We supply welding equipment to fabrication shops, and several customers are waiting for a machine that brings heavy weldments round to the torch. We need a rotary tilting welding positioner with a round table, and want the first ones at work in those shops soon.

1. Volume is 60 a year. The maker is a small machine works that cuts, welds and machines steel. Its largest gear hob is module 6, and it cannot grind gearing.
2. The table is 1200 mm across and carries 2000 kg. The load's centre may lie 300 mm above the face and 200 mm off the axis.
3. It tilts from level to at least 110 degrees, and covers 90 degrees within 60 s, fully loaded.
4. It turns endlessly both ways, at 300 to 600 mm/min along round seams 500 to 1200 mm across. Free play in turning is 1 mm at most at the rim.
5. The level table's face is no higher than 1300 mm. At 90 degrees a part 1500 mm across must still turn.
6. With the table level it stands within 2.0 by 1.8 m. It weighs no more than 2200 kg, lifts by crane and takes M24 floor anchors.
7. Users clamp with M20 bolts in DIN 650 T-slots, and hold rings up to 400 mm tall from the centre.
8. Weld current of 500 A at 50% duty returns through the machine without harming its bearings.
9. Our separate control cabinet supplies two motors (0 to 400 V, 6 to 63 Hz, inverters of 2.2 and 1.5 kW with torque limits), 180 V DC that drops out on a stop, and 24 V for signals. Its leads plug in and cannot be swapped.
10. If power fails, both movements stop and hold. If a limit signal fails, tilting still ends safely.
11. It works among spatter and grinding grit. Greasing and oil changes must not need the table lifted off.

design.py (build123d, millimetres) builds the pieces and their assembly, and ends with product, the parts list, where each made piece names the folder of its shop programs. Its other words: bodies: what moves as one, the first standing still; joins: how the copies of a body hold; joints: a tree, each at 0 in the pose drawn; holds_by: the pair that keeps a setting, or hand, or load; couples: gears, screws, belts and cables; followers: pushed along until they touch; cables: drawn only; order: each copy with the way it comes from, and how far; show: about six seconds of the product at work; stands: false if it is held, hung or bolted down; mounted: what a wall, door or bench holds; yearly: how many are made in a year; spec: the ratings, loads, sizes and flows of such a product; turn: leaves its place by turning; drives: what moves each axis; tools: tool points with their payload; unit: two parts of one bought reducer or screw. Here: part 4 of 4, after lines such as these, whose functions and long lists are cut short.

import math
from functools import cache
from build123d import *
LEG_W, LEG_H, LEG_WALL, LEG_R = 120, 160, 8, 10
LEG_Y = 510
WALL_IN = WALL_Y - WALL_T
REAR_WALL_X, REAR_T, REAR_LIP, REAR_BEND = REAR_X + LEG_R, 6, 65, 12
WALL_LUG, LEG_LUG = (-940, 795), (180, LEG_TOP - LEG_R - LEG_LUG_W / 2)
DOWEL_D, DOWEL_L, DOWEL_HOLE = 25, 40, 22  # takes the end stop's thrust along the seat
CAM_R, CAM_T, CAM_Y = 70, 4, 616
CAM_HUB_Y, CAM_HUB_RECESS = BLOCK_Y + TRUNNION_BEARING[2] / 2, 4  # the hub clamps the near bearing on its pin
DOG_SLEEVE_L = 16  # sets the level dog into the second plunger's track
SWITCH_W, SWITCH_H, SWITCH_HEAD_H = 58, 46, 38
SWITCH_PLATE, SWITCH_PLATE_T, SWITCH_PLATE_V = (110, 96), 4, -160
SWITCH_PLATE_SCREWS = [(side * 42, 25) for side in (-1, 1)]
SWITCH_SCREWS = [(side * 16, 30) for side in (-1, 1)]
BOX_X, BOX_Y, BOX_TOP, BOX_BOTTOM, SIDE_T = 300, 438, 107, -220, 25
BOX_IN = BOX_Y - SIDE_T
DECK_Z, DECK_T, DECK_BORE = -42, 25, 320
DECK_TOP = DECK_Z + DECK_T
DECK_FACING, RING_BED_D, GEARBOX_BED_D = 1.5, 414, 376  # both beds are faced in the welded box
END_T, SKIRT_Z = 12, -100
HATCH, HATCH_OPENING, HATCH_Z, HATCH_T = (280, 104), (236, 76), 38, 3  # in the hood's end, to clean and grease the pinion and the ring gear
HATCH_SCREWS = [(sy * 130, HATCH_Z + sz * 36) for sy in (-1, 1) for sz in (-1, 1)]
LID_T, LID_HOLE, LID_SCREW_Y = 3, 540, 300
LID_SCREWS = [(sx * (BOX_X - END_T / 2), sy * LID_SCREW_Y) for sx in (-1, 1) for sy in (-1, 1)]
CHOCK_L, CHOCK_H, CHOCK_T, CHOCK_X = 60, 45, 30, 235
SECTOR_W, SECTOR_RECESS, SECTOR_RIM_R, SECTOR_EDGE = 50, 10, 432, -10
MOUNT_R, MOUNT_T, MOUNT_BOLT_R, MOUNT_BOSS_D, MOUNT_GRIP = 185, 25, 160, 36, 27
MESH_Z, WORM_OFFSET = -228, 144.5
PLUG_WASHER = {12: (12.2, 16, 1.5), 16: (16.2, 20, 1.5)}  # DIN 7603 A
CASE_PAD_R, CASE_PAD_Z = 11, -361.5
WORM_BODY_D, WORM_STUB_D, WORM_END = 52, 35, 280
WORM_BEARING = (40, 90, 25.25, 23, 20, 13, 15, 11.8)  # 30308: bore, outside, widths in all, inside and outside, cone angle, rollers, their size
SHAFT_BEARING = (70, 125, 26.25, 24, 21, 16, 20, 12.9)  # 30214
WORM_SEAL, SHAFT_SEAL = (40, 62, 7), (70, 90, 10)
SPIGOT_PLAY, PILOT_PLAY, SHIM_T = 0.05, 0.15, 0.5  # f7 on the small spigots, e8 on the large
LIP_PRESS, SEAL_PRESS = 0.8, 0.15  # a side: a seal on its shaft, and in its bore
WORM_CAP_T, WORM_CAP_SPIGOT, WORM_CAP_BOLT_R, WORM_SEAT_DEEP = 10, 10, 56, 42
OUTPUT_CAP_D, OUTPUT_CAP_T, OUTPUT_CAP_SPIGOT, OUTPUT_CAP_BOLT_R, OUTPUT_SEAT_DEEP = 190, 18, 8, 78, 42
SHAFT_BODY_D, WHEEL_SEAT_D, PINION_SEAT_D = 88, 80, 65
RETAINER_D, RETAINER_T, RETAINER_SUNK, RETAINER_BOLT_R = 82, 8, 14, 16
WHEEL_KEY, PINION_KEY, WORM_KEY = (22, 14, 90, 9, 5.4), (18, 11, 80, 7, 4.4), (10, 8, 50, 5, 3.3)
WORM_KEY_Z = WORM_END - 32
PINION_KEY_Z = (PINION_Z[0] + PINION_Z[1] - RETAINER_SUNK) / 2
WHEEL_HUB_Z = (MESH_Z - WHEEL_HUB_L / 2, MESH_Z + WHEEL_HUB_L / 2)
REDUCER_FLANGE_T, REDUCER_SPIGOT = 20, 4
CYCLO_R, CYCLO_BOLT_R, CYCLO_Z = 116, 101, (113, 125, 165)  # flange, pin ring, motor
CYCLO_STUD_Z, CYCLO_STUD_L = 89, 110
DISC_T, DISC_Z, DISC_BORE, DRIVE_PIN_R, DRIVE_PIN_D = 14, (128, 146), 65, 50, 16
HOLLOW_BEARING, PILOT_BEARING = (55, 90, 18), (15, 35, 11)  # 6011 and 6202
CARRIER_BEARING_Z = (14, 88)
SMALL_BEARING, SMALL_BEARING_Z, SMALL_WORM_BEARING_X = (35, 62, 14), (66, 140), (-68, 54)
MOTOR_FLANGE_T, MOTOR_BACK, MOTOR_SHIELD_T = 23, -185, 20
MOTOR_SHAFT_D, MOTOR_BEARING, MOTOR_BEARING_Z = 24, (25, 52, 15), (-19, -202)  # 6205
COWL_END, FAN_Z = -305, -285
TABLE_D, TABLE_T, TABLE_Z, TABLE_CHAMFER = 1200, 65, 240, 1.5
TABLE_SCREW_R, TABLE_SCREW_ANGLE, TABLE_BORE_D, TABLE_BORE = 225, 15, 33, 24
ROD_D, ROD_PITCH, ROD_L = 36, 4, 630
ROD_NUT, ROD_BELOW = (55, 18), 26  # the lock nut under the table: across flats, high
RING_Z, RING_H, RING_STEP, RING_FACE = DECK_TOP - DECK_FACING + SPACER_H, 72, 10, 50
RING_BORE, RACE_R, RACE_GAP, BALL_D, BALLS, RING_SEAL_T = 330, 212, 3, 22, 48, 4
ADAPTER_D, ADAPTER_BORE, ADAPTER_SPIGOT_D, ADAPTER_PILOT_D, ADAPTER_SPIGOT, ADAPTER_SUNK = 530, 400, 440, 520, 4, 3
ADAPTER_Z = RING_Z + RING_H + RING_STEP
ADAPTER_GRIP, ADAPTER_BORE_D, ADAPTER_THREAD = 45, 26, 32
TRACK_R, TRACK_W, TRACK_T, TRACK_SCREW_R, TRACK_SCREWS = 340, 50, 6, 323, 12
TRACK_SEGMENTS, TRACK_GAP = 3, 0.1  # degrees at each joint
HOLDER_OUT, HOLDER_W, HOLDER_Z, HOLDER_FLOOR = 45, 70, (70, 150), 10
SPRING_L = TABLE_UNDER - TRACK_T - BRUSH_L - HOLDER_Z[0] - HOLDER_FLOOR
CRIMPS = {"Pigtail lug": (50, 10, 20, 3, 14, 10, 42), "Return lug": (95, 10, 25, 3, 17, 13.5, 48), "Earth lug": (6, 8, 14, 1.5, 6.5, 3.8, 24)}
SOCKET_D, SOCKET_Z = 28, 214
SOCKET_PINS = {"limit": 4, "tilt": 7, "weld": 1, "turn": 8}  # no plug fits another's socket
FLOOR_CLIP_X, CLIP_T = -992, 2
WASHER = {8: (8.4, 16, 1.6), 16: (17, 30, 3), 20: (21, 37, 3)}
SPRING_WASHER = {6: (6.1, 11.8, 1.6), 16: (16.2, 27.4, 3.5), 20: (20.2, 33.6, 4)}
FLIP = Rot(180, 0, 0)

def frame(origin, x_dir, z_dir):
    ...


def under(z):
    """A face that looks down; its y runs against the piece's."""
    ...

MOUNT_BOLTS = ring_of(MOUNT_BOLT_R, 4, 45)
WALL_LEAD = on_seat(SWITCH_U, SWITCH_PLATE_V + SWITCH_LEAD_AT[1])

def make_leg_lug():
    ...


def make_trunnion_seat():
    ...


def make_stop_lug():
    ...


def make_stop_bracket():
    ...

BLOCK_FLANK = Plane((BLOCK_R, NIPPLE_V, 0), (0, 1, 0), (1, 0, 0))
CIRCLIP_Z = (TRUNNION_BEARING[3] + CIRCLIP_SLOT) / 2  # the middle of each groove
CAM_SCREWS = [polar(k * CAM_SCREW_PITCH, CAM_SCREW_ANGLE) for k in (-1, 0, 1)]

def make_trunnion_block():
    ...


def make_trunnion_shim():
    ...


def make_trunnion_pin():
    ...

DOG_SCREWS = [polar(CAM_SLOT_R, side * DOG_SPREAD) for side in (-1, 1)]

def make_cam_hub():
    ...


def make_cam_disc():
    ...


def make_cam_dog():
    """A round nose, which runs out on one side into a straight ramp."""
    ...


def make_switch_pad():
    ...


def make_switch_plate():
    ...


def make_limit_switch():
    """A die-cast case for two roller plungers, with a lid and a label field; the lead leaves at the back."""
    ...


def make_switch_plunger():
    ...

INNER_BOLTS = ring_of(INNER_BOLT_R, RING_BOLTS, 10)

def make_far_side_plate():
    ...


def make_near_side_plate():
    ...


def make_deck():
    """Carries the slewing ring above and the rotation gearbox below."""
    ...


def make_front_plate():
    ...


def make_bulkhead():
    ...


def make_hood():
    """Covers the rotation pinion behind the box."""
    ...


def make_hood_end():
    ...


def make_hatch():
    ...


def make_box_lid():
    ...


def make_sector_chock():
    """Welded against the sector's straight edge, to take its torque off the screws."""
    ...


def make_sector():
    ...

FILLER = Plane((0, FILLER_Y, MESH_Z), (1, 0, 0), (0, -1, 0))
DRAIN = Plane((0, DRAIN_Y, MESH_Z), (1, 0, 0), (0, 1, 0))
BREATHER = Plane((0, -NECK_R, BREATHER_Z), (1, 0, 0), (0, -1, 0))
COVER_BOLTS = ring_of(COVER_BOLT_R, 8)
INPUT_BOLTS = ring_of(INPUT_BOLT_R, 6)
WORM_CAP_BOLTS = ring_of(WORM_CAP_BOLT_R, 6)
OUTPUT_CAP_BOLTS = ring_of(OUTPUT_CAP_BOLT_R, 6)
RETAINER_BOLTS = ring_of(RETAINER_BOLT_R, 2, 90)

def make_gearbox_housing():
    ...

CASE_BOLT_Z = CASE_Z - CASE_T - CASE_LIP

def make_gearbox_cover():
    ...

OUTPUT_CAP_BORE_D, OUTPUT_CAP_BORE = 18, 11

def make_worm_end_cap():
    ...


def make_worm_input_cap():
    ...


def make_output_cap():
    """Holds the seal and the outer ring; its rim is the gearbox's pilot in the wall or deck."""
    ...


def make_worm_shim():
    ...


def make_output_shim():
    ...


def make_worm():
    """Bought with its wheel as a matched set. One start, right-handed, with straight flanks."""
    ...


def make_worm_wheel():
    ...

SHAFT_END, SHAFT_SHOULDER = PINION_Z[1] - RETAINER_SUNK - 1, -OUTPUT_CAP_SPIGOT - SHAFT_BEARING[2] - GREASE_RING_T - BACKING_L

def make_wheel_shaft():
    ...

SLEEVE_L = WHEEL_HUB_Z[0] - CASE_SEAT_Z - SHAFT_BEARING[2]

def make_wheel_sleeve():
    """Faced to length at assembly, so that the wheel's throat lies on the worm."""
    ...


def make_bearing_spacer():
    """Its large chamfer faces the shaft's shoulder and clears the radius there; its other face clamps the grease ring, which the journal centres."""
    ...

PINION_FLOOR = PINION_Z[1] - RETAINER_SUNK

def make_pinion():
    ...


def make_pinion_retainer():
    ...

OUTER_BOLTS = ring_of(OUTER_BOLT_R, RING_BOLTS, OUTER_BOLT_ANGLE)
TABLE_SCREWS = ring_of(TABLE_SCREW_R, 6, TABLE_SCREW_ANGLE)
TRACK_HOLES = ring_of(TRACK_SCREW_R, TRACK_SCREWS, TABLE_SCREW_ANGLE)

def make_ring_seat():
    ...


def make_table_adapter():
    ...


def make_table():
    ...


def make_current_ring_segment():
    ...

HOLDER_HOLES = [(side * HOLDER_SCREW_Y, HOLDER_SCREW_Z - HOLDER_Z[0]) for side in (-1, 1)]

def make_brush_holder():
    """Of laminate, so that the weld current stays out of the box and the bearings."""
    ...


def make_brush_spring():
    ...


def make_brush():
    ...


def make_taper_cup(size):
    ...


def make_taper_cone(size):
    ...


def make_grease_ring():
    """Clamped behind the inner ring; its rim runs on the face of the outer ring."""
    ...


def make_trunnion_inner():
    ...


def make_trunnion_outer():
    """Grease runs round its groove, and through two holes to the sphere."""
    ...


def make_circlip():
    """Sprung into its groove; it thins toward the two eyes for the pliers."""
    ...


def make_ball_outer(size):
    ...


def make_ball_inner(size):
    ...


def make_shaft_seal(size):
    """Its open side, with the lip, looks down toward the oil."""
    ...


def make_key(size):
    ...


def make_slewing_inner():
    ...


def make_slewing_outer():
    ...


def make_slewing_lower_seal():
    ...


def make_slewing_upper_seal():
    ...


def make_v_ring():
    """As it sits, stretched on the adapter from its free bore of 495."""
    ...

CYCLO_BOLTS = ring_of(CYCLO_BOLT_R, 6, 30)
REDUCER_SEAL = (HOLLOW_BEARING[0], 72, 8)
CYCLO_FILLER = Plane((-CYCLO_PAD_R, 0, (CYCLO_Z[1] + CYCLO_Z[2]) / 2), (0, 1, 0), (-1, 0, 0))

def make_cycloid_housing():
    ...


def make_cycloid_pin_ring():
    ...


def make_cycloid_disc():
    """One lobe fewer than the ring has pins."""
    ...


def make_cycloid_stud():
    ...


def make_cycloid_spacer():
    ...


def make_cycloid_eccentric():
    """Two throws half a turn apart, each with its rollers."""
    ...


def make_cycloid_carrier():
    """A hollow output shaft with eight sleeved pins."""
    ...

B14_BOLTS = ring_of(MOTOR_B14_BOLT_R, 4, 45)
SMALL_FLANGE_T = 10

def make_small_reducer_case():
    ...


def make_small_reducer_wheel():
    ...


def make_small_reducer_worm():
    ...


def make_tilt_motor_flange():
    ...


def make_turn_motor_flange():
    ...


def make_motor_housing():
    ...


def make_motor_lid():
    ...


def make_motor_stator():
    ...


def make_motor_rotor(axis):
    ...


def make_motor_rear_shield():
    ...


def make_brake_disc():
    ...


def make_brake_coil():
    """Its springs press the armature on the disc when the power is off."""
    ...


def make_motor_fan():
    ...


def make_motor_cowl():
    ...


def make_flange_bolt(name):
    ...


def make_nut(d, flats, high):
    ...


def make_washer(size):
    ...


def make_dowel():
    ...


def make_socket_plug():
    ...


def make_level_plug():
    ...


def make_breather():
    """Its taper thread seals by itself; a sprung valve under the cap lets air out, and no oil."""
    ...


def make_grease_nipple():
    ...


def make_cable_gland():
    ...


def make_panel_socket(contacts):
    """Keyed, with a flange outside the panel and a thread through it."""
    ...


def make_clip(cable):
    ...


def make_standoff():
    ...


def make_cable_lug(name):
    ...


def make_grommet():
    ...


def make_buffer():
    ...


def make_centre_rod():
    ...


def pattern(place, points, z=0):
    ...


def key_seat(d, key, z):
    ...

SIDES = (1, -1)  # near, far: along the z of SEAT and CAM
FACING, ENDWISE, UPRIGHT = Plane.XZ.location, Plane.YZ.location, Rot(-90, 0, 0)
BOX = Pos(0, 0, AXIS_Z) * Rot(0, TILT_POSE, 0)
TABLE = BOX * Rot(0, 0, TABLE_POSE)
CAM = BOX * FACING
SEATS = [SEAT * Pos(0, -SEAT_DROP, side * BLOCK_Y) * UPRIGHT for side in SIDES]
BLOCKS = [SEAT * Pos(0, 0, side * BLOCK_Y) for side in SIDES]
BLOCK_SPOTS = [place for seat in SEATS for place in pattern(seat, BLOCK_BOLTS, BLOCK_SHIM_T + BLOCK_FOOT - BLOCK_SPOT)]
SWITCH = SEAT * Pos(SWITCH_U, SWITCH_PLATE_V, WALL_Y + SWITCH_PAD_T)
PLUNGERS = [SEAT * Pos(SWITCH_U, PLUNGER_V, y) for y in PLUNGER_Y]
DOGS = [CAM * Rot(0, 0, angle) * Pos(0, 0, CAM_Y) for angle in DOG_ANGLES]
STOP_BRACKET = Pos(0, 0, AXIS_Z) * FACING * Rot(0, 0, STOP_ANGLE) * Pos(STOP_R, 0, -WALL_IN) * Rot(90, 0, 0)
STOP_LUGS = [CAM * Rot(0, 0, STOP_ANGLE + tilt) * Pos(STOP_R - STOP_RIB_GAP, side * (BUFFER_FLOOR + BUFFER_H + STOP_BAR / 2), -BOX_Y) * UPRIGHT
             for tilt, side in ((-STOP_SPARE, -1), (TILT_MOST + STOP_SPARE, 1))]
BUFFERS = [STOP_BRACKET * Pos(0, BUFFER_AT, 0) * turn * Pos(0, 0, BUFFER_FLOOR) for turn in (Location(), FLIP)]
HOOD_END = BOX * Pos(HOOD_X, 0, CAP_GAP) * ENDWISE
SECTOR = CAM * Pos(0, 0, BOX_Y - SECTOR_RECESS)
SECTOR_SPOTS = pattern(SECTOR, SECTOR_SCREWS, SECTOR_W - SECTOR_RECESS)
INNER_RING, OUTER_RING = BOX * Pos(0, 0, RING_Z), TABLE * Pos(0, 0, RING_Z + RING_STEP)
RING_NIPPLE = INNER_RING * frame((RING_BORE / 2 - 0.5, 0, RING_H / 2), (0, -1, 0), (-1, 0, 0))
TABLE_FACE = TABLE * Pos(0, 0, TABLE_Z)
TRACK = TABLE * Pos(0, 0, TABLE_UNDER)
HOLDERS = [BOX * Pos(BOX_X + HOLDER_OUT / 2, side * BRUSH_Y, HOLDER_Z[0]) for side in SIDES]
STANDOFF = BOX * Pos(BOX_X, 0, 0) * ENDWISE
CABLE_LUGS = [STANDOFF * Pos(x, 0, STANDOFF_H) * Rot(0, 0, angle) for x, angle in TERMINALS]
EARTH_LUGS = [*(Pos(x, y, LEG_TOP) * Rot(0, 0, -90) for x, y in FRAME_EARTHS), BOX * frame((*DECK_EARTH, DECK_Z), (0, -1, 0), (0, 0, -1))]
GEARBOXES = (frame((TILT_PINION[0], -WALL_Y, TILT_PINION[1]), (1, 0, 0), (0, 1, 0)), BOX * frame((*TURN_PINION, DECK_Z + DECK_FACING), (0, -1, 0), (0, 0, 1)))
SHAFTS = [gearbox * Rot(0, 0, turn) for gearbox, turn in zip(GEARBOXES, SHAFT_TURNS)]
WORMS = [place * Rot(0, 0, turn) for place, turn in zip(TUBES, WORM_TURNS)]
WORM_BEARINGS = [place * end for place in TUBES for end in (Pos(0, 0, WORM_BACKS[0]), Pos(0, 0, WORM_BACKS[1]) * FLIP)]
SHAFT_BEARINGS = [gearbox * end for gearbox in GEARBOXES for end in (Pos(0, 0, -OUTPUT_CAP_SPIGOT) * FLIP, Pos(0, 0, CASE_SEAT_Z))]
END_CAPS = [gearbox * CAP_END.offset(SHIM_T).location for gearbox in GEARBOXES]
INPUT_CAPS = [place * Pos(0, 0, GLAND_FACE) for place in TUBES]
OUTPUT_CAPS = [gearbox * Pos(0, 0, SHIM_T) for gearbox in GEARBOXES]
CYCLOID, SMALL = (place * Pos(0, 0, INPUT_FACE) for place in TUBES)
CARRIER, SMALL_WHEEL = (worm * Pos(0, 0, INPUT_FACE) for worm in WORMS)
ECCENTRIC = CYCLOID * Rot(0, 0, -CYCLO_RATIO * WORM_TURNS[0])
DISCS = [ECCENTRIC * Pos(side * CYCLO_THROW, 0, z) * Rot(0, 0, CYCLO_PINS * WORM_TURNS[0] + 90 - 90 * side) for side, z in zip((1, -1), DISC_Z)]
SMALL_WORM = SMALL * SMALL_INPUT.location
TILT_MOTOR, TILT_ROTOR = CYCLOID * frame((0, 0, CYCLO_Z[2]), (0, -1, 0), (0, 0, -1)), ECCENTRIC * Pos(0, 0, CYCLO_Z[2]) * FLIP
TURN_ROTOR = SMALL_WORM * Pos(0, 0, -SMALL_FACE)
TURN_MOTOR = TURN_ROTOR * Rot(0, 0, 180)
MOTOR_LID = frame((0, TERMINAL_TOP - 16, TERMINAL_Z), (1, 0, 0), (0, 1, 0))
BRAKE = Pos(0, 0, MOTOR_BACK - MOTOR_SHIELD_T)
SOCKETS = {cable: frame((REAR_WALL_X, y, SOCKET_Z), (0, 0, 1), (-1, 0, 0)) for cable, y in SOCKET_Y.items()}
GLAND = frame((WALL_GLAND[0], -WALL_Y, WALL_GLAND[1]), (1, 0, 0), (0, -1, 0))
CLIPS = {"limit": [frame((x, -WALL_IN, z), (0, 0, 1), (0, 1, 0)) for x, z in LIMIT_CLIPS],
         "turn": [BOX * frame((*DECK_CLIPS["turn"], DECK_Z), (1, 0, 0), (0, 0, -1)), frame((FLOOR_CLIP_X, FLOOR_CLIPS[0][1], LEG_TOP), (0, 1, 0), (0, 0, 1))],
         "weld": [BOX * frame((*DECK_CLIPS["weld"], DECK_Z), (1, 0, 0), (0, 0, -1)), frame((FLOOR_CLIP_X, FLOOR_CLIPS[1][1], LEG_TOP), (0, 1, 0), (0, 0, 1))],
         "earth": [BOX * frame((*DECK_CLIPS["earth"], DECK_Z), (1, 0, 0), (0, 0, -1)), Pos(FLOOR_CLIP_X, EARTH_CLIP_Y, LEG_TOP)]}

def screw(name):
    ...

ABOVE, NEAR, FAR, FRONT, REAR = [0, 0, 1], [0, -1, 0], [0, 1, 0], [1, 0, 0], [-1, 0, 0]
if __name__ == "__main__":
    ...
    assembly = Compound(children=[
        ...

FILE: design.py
        *[frame((LEG_LUG[0], -side * (LEG_Y + LEG_W / 2), LEG_LUG[1]), ABOVE, (side, 0, 0)) * make_leg_lug() for side in SIDES],  # Leg lug
        *[seat * make_trunnion_seat() for seat in SEATS],  # Trunnion seat
        *[seat * Pos(0, 0, -DOWEL_L / 2) * make_dowel() for seat in SEATS],  # Dowel
        *[block * make_trunnion_block() for block in BLOCKS],  # Trunnion block
        *[seat * make_trunnion_shim() for seat in SEATS],  # Trunnion shim
        *[block * make_trunnion_outer() for block in BLOCKS],  # Trunnion bearing outer ring
        *[block * make_trunnion_inner() for block in BLOCKS],  # Trunnion bearing inner ring
        *[BLOCKS[0] * Pos(0, 0, side * CIRCLIP_Z) * make_circlip() for side in SIDES],  # Circlip
        *[place * make_washer(WASHER[20]) for place in BLOCK_SPOTS],  # Trunnion washer
        *[place * Pos(0, 0, WASHER[20][2]) * make_washer(SPRING_WASHER[20]) for place in BLOCK_SPOTS],  # Trunnion spring washer
        *[place * Pos(0, 0, WASHER[20][2] + SPRING_WASHER[20][2]) * screw("Trunnion bolt") for place in BLOCK_SPOTS],  # Trunnion bolt
        *[place * make_grease_nipple() for place in (*(block * BLOCK_FLANK.location for block in BLOCKS), RING_NIPPLE)],  # Grease nipple
        STOP_BRACKET * make_stop_bracket(),  # Stop bracket-1
        *[place * make_buffer() for place in BUFFERS],  # Buffer
        SWITCH * make_switch_pad(),  # Switch pad-1
        SWITCH * make_switch_plate(),  # Switch plate-1
        *[place * screw("Switch plate screw") for place in pattern(SWITCH, SWITCH_PLATE_SCREWS, SWITCH_PLATE_T)],  # Switch plate screw
        SWITCH * Pos(0, 0, SWITCH_PLATE_T) * make_limit_switch(),  # Limit switch case-1
        *[place * make_switch_plunger() for place in PLUNGERS],  # Limit switch plunger
        *[place * screw("Switch screw") for place in pattern(SWITCH, SWITCH_SCREWS, SWITCH_PLATE_T + SWITCH_HEAD_H)],  # Switch screw

        BOX * Pos(0, 0, DECK_Z) * make_deck(),  # Deck-1
        CAM * Pos(0, 0, BOX_IN) * make_near_side_plate(),  # Near side plate-1
        CAM * Pos(0, 0, -BOX_Y) * make_far_side_plate(),  # Far side plate-1
        BOX * Pos(BOX_X - END_T, 0, 0) * ENDWISE * make_front_plate(),  # Front plate-1
        BOX * Pos(-BOX_X, 0, 0) * ENDWISE * make_bulkhead(),  # Bulkhead-1
        BOX * make_hood(),  # Hood-1
        HOOD_END * make_hood_end(),  # Hood end-1
        HOOD_END * Pos(0, 0, -HATCH_T) * make_hatch(),  # Hatch-1
        *[place * FLIP * screw("Hatch screw") for place in pattern(HOOD_END, HATCH_SCREWS, -HATCH_T)],  # Hatch screw
        BOX * Pos(0, 0, BOX_TOP) * make_box_lid(),  # Box lid-1
        *[place * screw("Lid screw") for place in pattern(BOX, LID_SCREWS, BOX_TOP + LID_T)],  # Lid screw
        *[CAM * turn * Pos(0, 0, BOX_Y) * make_trunnion_pin() for turn in (Location(), FLIP)],  # Trunnion pin
        *[CAM * Pos(side * CHOCK_X, SECTOR_EDGE, BOX_Y) * make_sector_chock() for side in SIDES],  # Sector chock
        *[place * make_stop_lug() for place in STOP_LUGS],  # Stop lug
        SECTOR * make_sector(),  # Sector-1
        *[place * make_washer(WASHER[16]) for place in SECTOR_SPOTS],  # Sector washer
        *[place * Pos(0, 0, WASHER[16][2]) * make_washer(SPRING_WASHER[16]) for place in SECTOR_SPOTS],  # Sector spring washer
        *[place * Pos(0, 0, WASHER[16][2] + SPRING_WASHER[16][2]) * screw("Sector screw") for place in SECTOR_SPOTS],  # Sector screw
        CAM * Pos(0, 0, CAM_HUB_Y) * make_cam_hub(),  # Cam hub-1
        CAM * Pos(0, 0, CAM_Y) * make_cam_disc(),  # Cam disc-1
        *[place * screw("Cam screw") for place in pattern(CAM, CAM_SCREWS, CAM_Y + CAM_T)],  # Cam screw
        DOGS[0] * make_cam_dog(),  # Cam dog-1
        DOGS[1] * Pos(0, 0, -DOG_SLEEVE_L) * make_cam_dog(),  # Cam dog-2
        *[place * make_washer((6.4, 12, DOG_SLEEVE_L)) for place in pattern(DOGS[1], DOG_SCREWS, -DOG_SLEEVE_L)],  # Dog sleeve
        *[place * make_washer(SPRING_WASHER[6]) for dog in DOGS for place in pattern(dog, DOG_SCREWS, CAM_T)],  # Dog spring washer
        *[place * screw("Tilt dog screw") for place in pattern(DOGS[0], DOG_SCREWS, CAM_T + SPRING_WASHER[6][2])],  # Tilt dog screw
        *[place * screw("Level dog screw") for place in pattern(DOGS[1], DOG_SCREWS, CAM_T + SPRING_WASHER[6][2])],  # Level dog screw

        *[gearbox * make_gearbox_housing() for gearbox in GEARBOXES],  # Gearbox housing
        *[gearbox * make_gearbox_cover() for gearbox in GEARBOXES],  # Gearbox cover
        *[place * FLIP * screw("Gearbox cover bolt") for gearbox in GEARBOXES for place in pattern(gearbox, COVER_BOLTS, CASE_BOLT_Z)],  # Gearbox cover bolt
        *[place * FLIP * screw("Mounting bolt") for gearbox in GEARBOXES for place in pattern(gearbox, MOUNT_BOLTS, -MOUNT_GRIP)],  # Mounting bolt
        *[gearbox * port.location * make_washer(PLUG_WASHER[16]) for gearbox in GEARBOXES for port in (FILLER, DRAIN)],  # Oil plug washer
        *[gearbox * port.offset(PLUG_WASHER[16][2]).location * make_socket_plug() for gearbox in GEARBOXES for port in (FILLER, DRAIN)],  # Oil plug
        *[gearbox * under(CASE_PAD_Z).location * make_washer(PLUG_WASHER[12]) for gearbox in GEARBOXES],  # Level plug washer
        *[gearbox * under(CASE_PAD_Z - PLUG_WASHER[12][2]).location * make_level_plug() for gearbox in GEARBOXES],  # Level plug
        *[gearbox * BREATHER.offset(1).location * make_breather() for gearbox in GEARBOXES],  # Breather
        *[worm * make_worm() for worm in WORMS],  # Worm
        *[worm * key_seat(WORM_STUB_D, WORM_KEY, WORM_KEY_Z) * make_key(WORM_KEY) for worm in WORMS],  # Worm key
        *[place * make_taper_cup(WORM_BEARING) for place in WORM_BEARINGS],  # Worm bearing outer ring
        *[place * make_taper_cone(WORM_BEARING) for place in WORM_BEARINGS],  # Worm bearing inner ring
        *[cap * make_worm_end_cap() for cap in END_CAPS],  # Worm end cap
        *[cap * Pos(0, 0, -SHIM_T) * make_worm_shim() for cap in END_CAPS],  # Worm shim
        *[cap * make_worm_input_cap() for cap in INPUT_CAPS],  # Worm input cap
        *[cap * Pos(0, 0, WORM_CAP_T - WORM_SEAL[2] - 1) * make_shaft_seal(WORM_SEAL) for cap in INPUT_CAPS],  # Worm seal
        *[place * screw("Worm cap bolt") for caps in zip(END_CAPS, INPUT_CAPS) for cap in caps for place in pattern(cap, WORM_CAP_BOLTS, WORM_CAP_T)],  # Worm cap bolt
        *[shaft * make_wheel_shaft() for shaft in SHAFTS],  # Wheel shaft
        *[shaft * Pos(0, 0, MESH_Z) * make_worm_wheel() for shaft in SHAFTS],  # Worm wheel
        *[shaft * key_seat(WHEEL_SEAT_D, WHEEL_KEY, MESH_Z) * make_key(WHEEL_KEY) for shaft in SHAFTS],  # Wheel key
        *[shaft * Pos(0, 0, WHEEL_HUB_Z[0] - SLEEVE_L) * make_wheel_sleeve() for shaft in SHAFTS],  # Wheel sleeve
        *[shaft * Pos(0, 0, SHAFT_SHOULDER) * make_bearing_spacer() for shaft in SHAFTS],  # Bearing spacer
        *[place * make_taper_cup(SHAFT_BEARING) for place in SHAFT_BEARINGS],  # Shaft bearing outer ring
        *[place * make_taper_cone(SHAFT_BEARING) for place in SHAFT_BEARINGS],  # Shaft bearing inner ring
        *[place * make_grease_ring() for place in SHAFT_BEARINGS[::2]],  # Grease ring
        *[cap * make_output_cap() for cap in OUTPUT_CAPS],  # Output cap
        *[gearbox * make_output_shim() for gearbox in GEARBOXES],  # Output shim
        *[cap * Pos(0, 0, OUTPUT_CAP_T - SHAFT_SEAL[2] - 1) * make_shaft_seal(SHAFT_SEAL) for cap in OUTPUT_CAPS],  # Shaft seal
        *[place * screw("Output cap screw, thread lock") for cap in OUTPUT_CAPS for place in pattern(cap, OUTPUT_CAP_BOLTS, OUTPUT_CAP_T - OUTPUT_CAP_BORE)],  # Output cap screw, thread lock
        *[shaft * make_pinion() for shaft in SHAFTS],  # Pinion
        *[shaft * key_seat(PINION_SEAT_D, PINION_KEY, PINION_KEY_Z) * make_key(PINION_KEY) for shaft in SHAFTS],  # Pinion key
        *[shaft * Pos(0, 0, PINION_FLOOR) * make_pinion_retainer() for shaft in SHAFTS],  # Pinion retainer
        *[place * screw("Retainer bolt, thread lock") for shaft in SHAFTS for place in pattern(shaft, RETAINER_BOLTS, PINION_FLOOR + RETAINER_T)],  # Retainer bolt, thread lock
        *[place * screw("Reducer bolt") for reducer in (CYCLOID, SMALL) for place in pattern(reducer, INPUT_BOLTS, REDUCER_FLANGE_T)],  # Reducer bolt

        CYCLOID * make_cycloid_housing(),  # Cycloid housing-1
        CYCLOID * make_cycloid_pin_ring(),  # Cycloid pin ring-1
        CYCLOID * CYCLO_FILLER.location * make_socket_plug(),  # Cycloid plug-1
        CARRIER * make_cycloid_carrier(),  # Cycloid carrier-1
        ECCENTRIC * make_cycloid_eccentric(),  # Cycloid eccentric-1
        *[place * make_cycloid_disc() for place in DISCS],  # Cycloid disc
        CYCLOID * Pos(0, 0, DISC_Z[0] + DISC_T + 0.2) * make_cycloid_spacer(),  # Cycloid spacer-1
        *[CYCLOID * Pos(0, 0, z) * make_ball_outer(HOLLOW_BEARING) for z in CARRIER_BEARING_Z],  # Cycloid bearing outer ring
        *[CYCLOID * Pos(0, 0, z) * make_ball_inner(HOLLOW_BEARING) for z in CARRIER_BEARING_Z],  # Cycloid bearing inner ring
        CYCLOID * Pos(0, 0, CYCLO_Z[0]) * make_ball_outer(PILOT_BEARING),  # Cycloid pilot outer ring-1
        CYCLOID * Pos(0, 0, CYCLO_Z[0]) * make_ball_inner(PILOT_BEARING),  # Cycloid pilot inner ring-1
        CYCLOID * Pos(0, 0, REDUCER_SPIGOT + REDUCER_SEAL[2]) * FLIP * make_shaft_seal(REDUCER_SEAL),  # Cycloid seal-1
        *[place * make_cycloid_stud() for place in pattern(CYCLOID, CYCLO_BOLTS, CYCLO_STUD_Z)],  # Cycloid stud
        *[place * FLIP * make_nut(10, 16, 8.4) for place in pattern(CYCLOID, CYCLO_BOLTS, CYCLO_Z[0])],  # Stud nut
        *[place * make_nut(10, 16, 8.4) for place in pattern(CYCLOID, CYCLO_BOLTS, CYCLO_Z[2] + MOTOR_FLANGE_T)],  # Stud nut
        TILT_MOTOR * make_tilt_motor_flange(),  # Tilt motor flange-1
        TILT_MOTOR * make_motor_housing(),  # Tilt motor housing-1
        TILT_MOTOR * MOTOR_LID * make_motor_lid(),  # Tilt motor lid-1
        TILT_MOTOR * make_motor_stator(),  # Tilt motor stator-1
        TILT_ROTOR * make_motor_rotor("tilt"),  # Tilt motor rotor-1
        *[TILT_MOTOR * Pos(0, 0, z) * make_ball_outer(MOTOR_BEARING) for z in MOTOR_BEARING_Z],  # Tilt motor bearing outer ring
        *[TILT_MOTOR * Pos(0, 0, z) * make_ball_inner(MOTOR_BEARING) for z in MOTOR_BEARING_Z],  # Tilt motor bearing inner ring
        TILT_MOTOR * make_motor_rear_shield(),  # Tilt motor rear shield-1
        TILT_MOTOR * BRAKE * make_brake_coil(),  # Tilt motor brake-1
        TILT_ROTOR * BRAKE * make_brake_disc(),  # Tilt motor brake disc-1
        TILT_ROTOR * Pos(0, 0, FAN_Z) * make_motor_fan(),  # Tilt motor fan-1
        TILT_MOTOR * make_motor_cowl(),  # Tilt motor cowl-1

        SMALL * make_small_reducer_case(),  # Small reducer case-1
        SMALL_WHEEL * make_small_reducer_wheel(),  # Small reducer wheel-1
        SMALL_WORM * make_small_reducer_worm(),  # Small reducer worm-1
        *[SMALL * Pos(0, 0, z) * make_ball_outer(HOLLOW_BEARING) for z in SMALL_BEARING_Z],  # Small reducer bearing outer ring
        *[SMALL * Pos(0, 0, z) * make_ball_inner(HOLLOW_BEARING) for z in SMALL_BEARING_Z],  # Small reducer bearing inner ring
        *[SMALL_WORM * Pos(0, 0, x) * make_ball_outer(SMALL_BEARING) for x in SMALL_WORM_BEARING_X],  # Small reducer input outer ring
        *[SMALL_WORM * Pos(0, 0, x) * make_ball_inner(SMALL_BEARING) for x in SMALL_WORM_BEARING_X],  # Small reducer input inner ring
        SMALL * Pos(0, 0, REDUCER_SPIGOT + REDUCER_SEAL[2]) * FLIP * make_shaft_seal(REDUCER_SEAL),  # Small reducer seal-1
        *[place * screw("Motor bolt") for place in pattern(TURN_MOTOR, B14_BOLTS, SMALL_FLANGE_T)],  # Motor bolt
        TURN_MOTOR * make_turn_motor_flange(),  # Turn motor flange-1
        TURN_MOTOR * make_motor_housing(),  # Turn motor housing-1
        TURN_MOTOR * MOTOR_LID * make_motor_lid(),  # Turn motor lid-1
        TURN_MOTOR * make_motor_stator(),  # Turn motor stator-1
        TURN_ROTOR * make_motor_rotor("turn"),  # Turn motor rotor-1
        *[TURN_MOTOR * Pos(0, 0, z) * make_ball_outer(MOTOR_BEARING) for z in MOTOR_BEARING_Z],  # Turn motor bearing outer ring
        *[TURN_MOTOR * Pos(0, 0, z) * make_ball_inner(MOTOR_BEARING) for z in MOTOR_BEARING_Z],  # Turn motor bearing inner ring
        TURN_MOTOR * make_motor_rear_shield(),  # Turn motor rear shield-1
        TURN_MOTOR * BRAKE * make_brake_coil(),  # Turn motor brake-1
        TURN_ROTOR * BRAKE * make_brake_disc(),  # Turn motor brake disc-1
        TURN_ROTOR * Pos(0, 0, FAN_Z) * make_motor_fan(),  # Turn motor fan-1
        TURN_MOTOR * make_motor_cowl(),  # Turn motor cowl-1

        BOX * Pos(0, 0, DECK_TOP - DECK_FACING) * make_ring_seat(),  # Ring seat-1
        INNER_RING * make_slewing_inner(),  # Slewing inner ring-1
        OUTER_RING * make_slewing_outer(),  # Slewing ring gear-1
        INNER_RING * Pos(0, 0, RING_STEP - RING_SEAL_T + LIP_PRESS) * make_slewing_lower_seal(),  # Slewing lower seal-1
        INNER_RING * Pos(0, 0, RING_H - LIP_PRESS) * make_slewing_upper_seal(),  # Slewing upper seal-1
        *[place * screw("Inner ring screw") for place in pattern(INNER_RING, INNER_BOLTS, RING_H)],  # Inner ring screw
        TABLE * Pos(0, 0, ADAPTER_Z) * make_table_adapter(),  # Table adapter-1
        TABLE * Pos(0, 0, BOX_TOP + LID_T) * make_v_ring(),  # V-ring-1
        *[place * screw("Adapter screw") for place in pattern(TABLE, OUTER_BOLTS, ADAPTER_Z + ADAPTER_GRIP)],  # Adapter screw
        TABLE_FACE * make_table(),  # Table-1
        *[place * screw("Table screw") for place in pattern(TABLE_FACE, TABLE_SCREWS, -TABLE_BORE)],  # Table screw
        TABLE_FACE * Pos(0, 0, ADAPTER_SUNK - TABLE_T - ROD_BELOW) * make_centre_rod(),  # Centre rod-1
        TABLE_FACE * Pos(0, 0, ADAPTER_SUNK - TABLE_T) * FLIP * make_nut(ROD_D, *ROD_NUT),  # Rod nut-1

        *[TRACK * place * make_current_ring_segment() for place in PolarLocations(0, TRACK_SEGMENTS)],  # Current ring segment
        *[place * FLIP * screw("Current ring screw") for place in pattern(TRACK, TRACK_HOLES, -TRACK_T)],  # Current ring screw
        *[holder * make_brush_holder() for holder in HOLDERS],  # Brush holder
        *[place * make_washer(WASHER[8]) for holder in HOLDERS for place in pattern(holder * ENDWISE, HOLDER_HOLES, HOLDER_OUT / 2)],  # Holder washer
        *[place * screw("Holder screw") for holder in HOLDERS for place in pattern(holder * ENDWISE, HOLDER_HOLES, HOLDER_OUT / 2 + WASHER[8][2])],  # Holder screw
        *[holder * Pos(0, 0, HOLDER_FLOOR) * make_brush_spring() for holder in HOLDERS],  # Brush spring
        *[holder * Pos(0, 0, HOLDER_FLOOR + SPRING_L) * make_brush() for holder in HOLDERS],  # Brush
        STANDOFF * make_standoff(),  # Standoff-1
        *[place * make_cable_lug("Pigtail lug") for place in CABLE_LUGS[:2]],  # Pigtail lug
        CABLE_LUGS[2] * make_cable_lug("Return lug"),  # Return lug-1
        *[place * Pos(0, 0, CRIMPS["Return lug"][3]) * make_flange_bolt("Terminal bolt") for place in CABLE_LUGS],  # Terminal bolt
        *[place * make_cable_lug("Earth lug") for place in EARTH_LUGS],  # Earth lug
        *[place * Pos(0, 0, CRIMPS["Earth lug"][3]) * make_flange_bolt("Earth bolt") for place in EARTH_LUGS],  # Earth bolt
        frame((WALL_LEAD[0], -WALL_IN, WALL_LEAD[1]), FRONT, FAR) * make_grommet(),  # Grommet-1
        SOCKETS["tilt"] * make_panel_socket(SOCKET_PINS["tilt"]),  # Tilt socket-1
        SOCKETS["turn"] * make_panel_socket(SOCKET_PINS["turn"]),  # Turn socket-1
        SOCKETS["limit"] * make_panel_socket(SOCKET_PINS["limit"]),  # Limit socket-1
        SOCKETS["weld"] * make_panel_socket(SOCKET_PINS["weld"]),  # Weld socket-1
        *[place * Pos(0, 0, -REAR_T) * FLIP * make_nut(SOCKET_D, 34, 6) for place in SOCKETS.values()],  # Socket nut
        GLAND * make_cable_gland(),  # Cable gland-1
        *[place * make_clip("limit") for place in CLIPS["limit"]],  # Limit cable clip
        *[place * make_clip("turn") for place in CLIPS["turn"]],  # Turn cable clip
        *[place * make_clip("weld") for place in CLIPS["weld"]],  # Weld cable clip
        *[place * make_clip("earth") for place in CLIPS["earth"]],  # Earth cable clip
        *[place * Pos(0, 0, CLIP_T) * screw("Clip screw") for places in CLIPS.values() for place in places],  # Clip screw
    ])
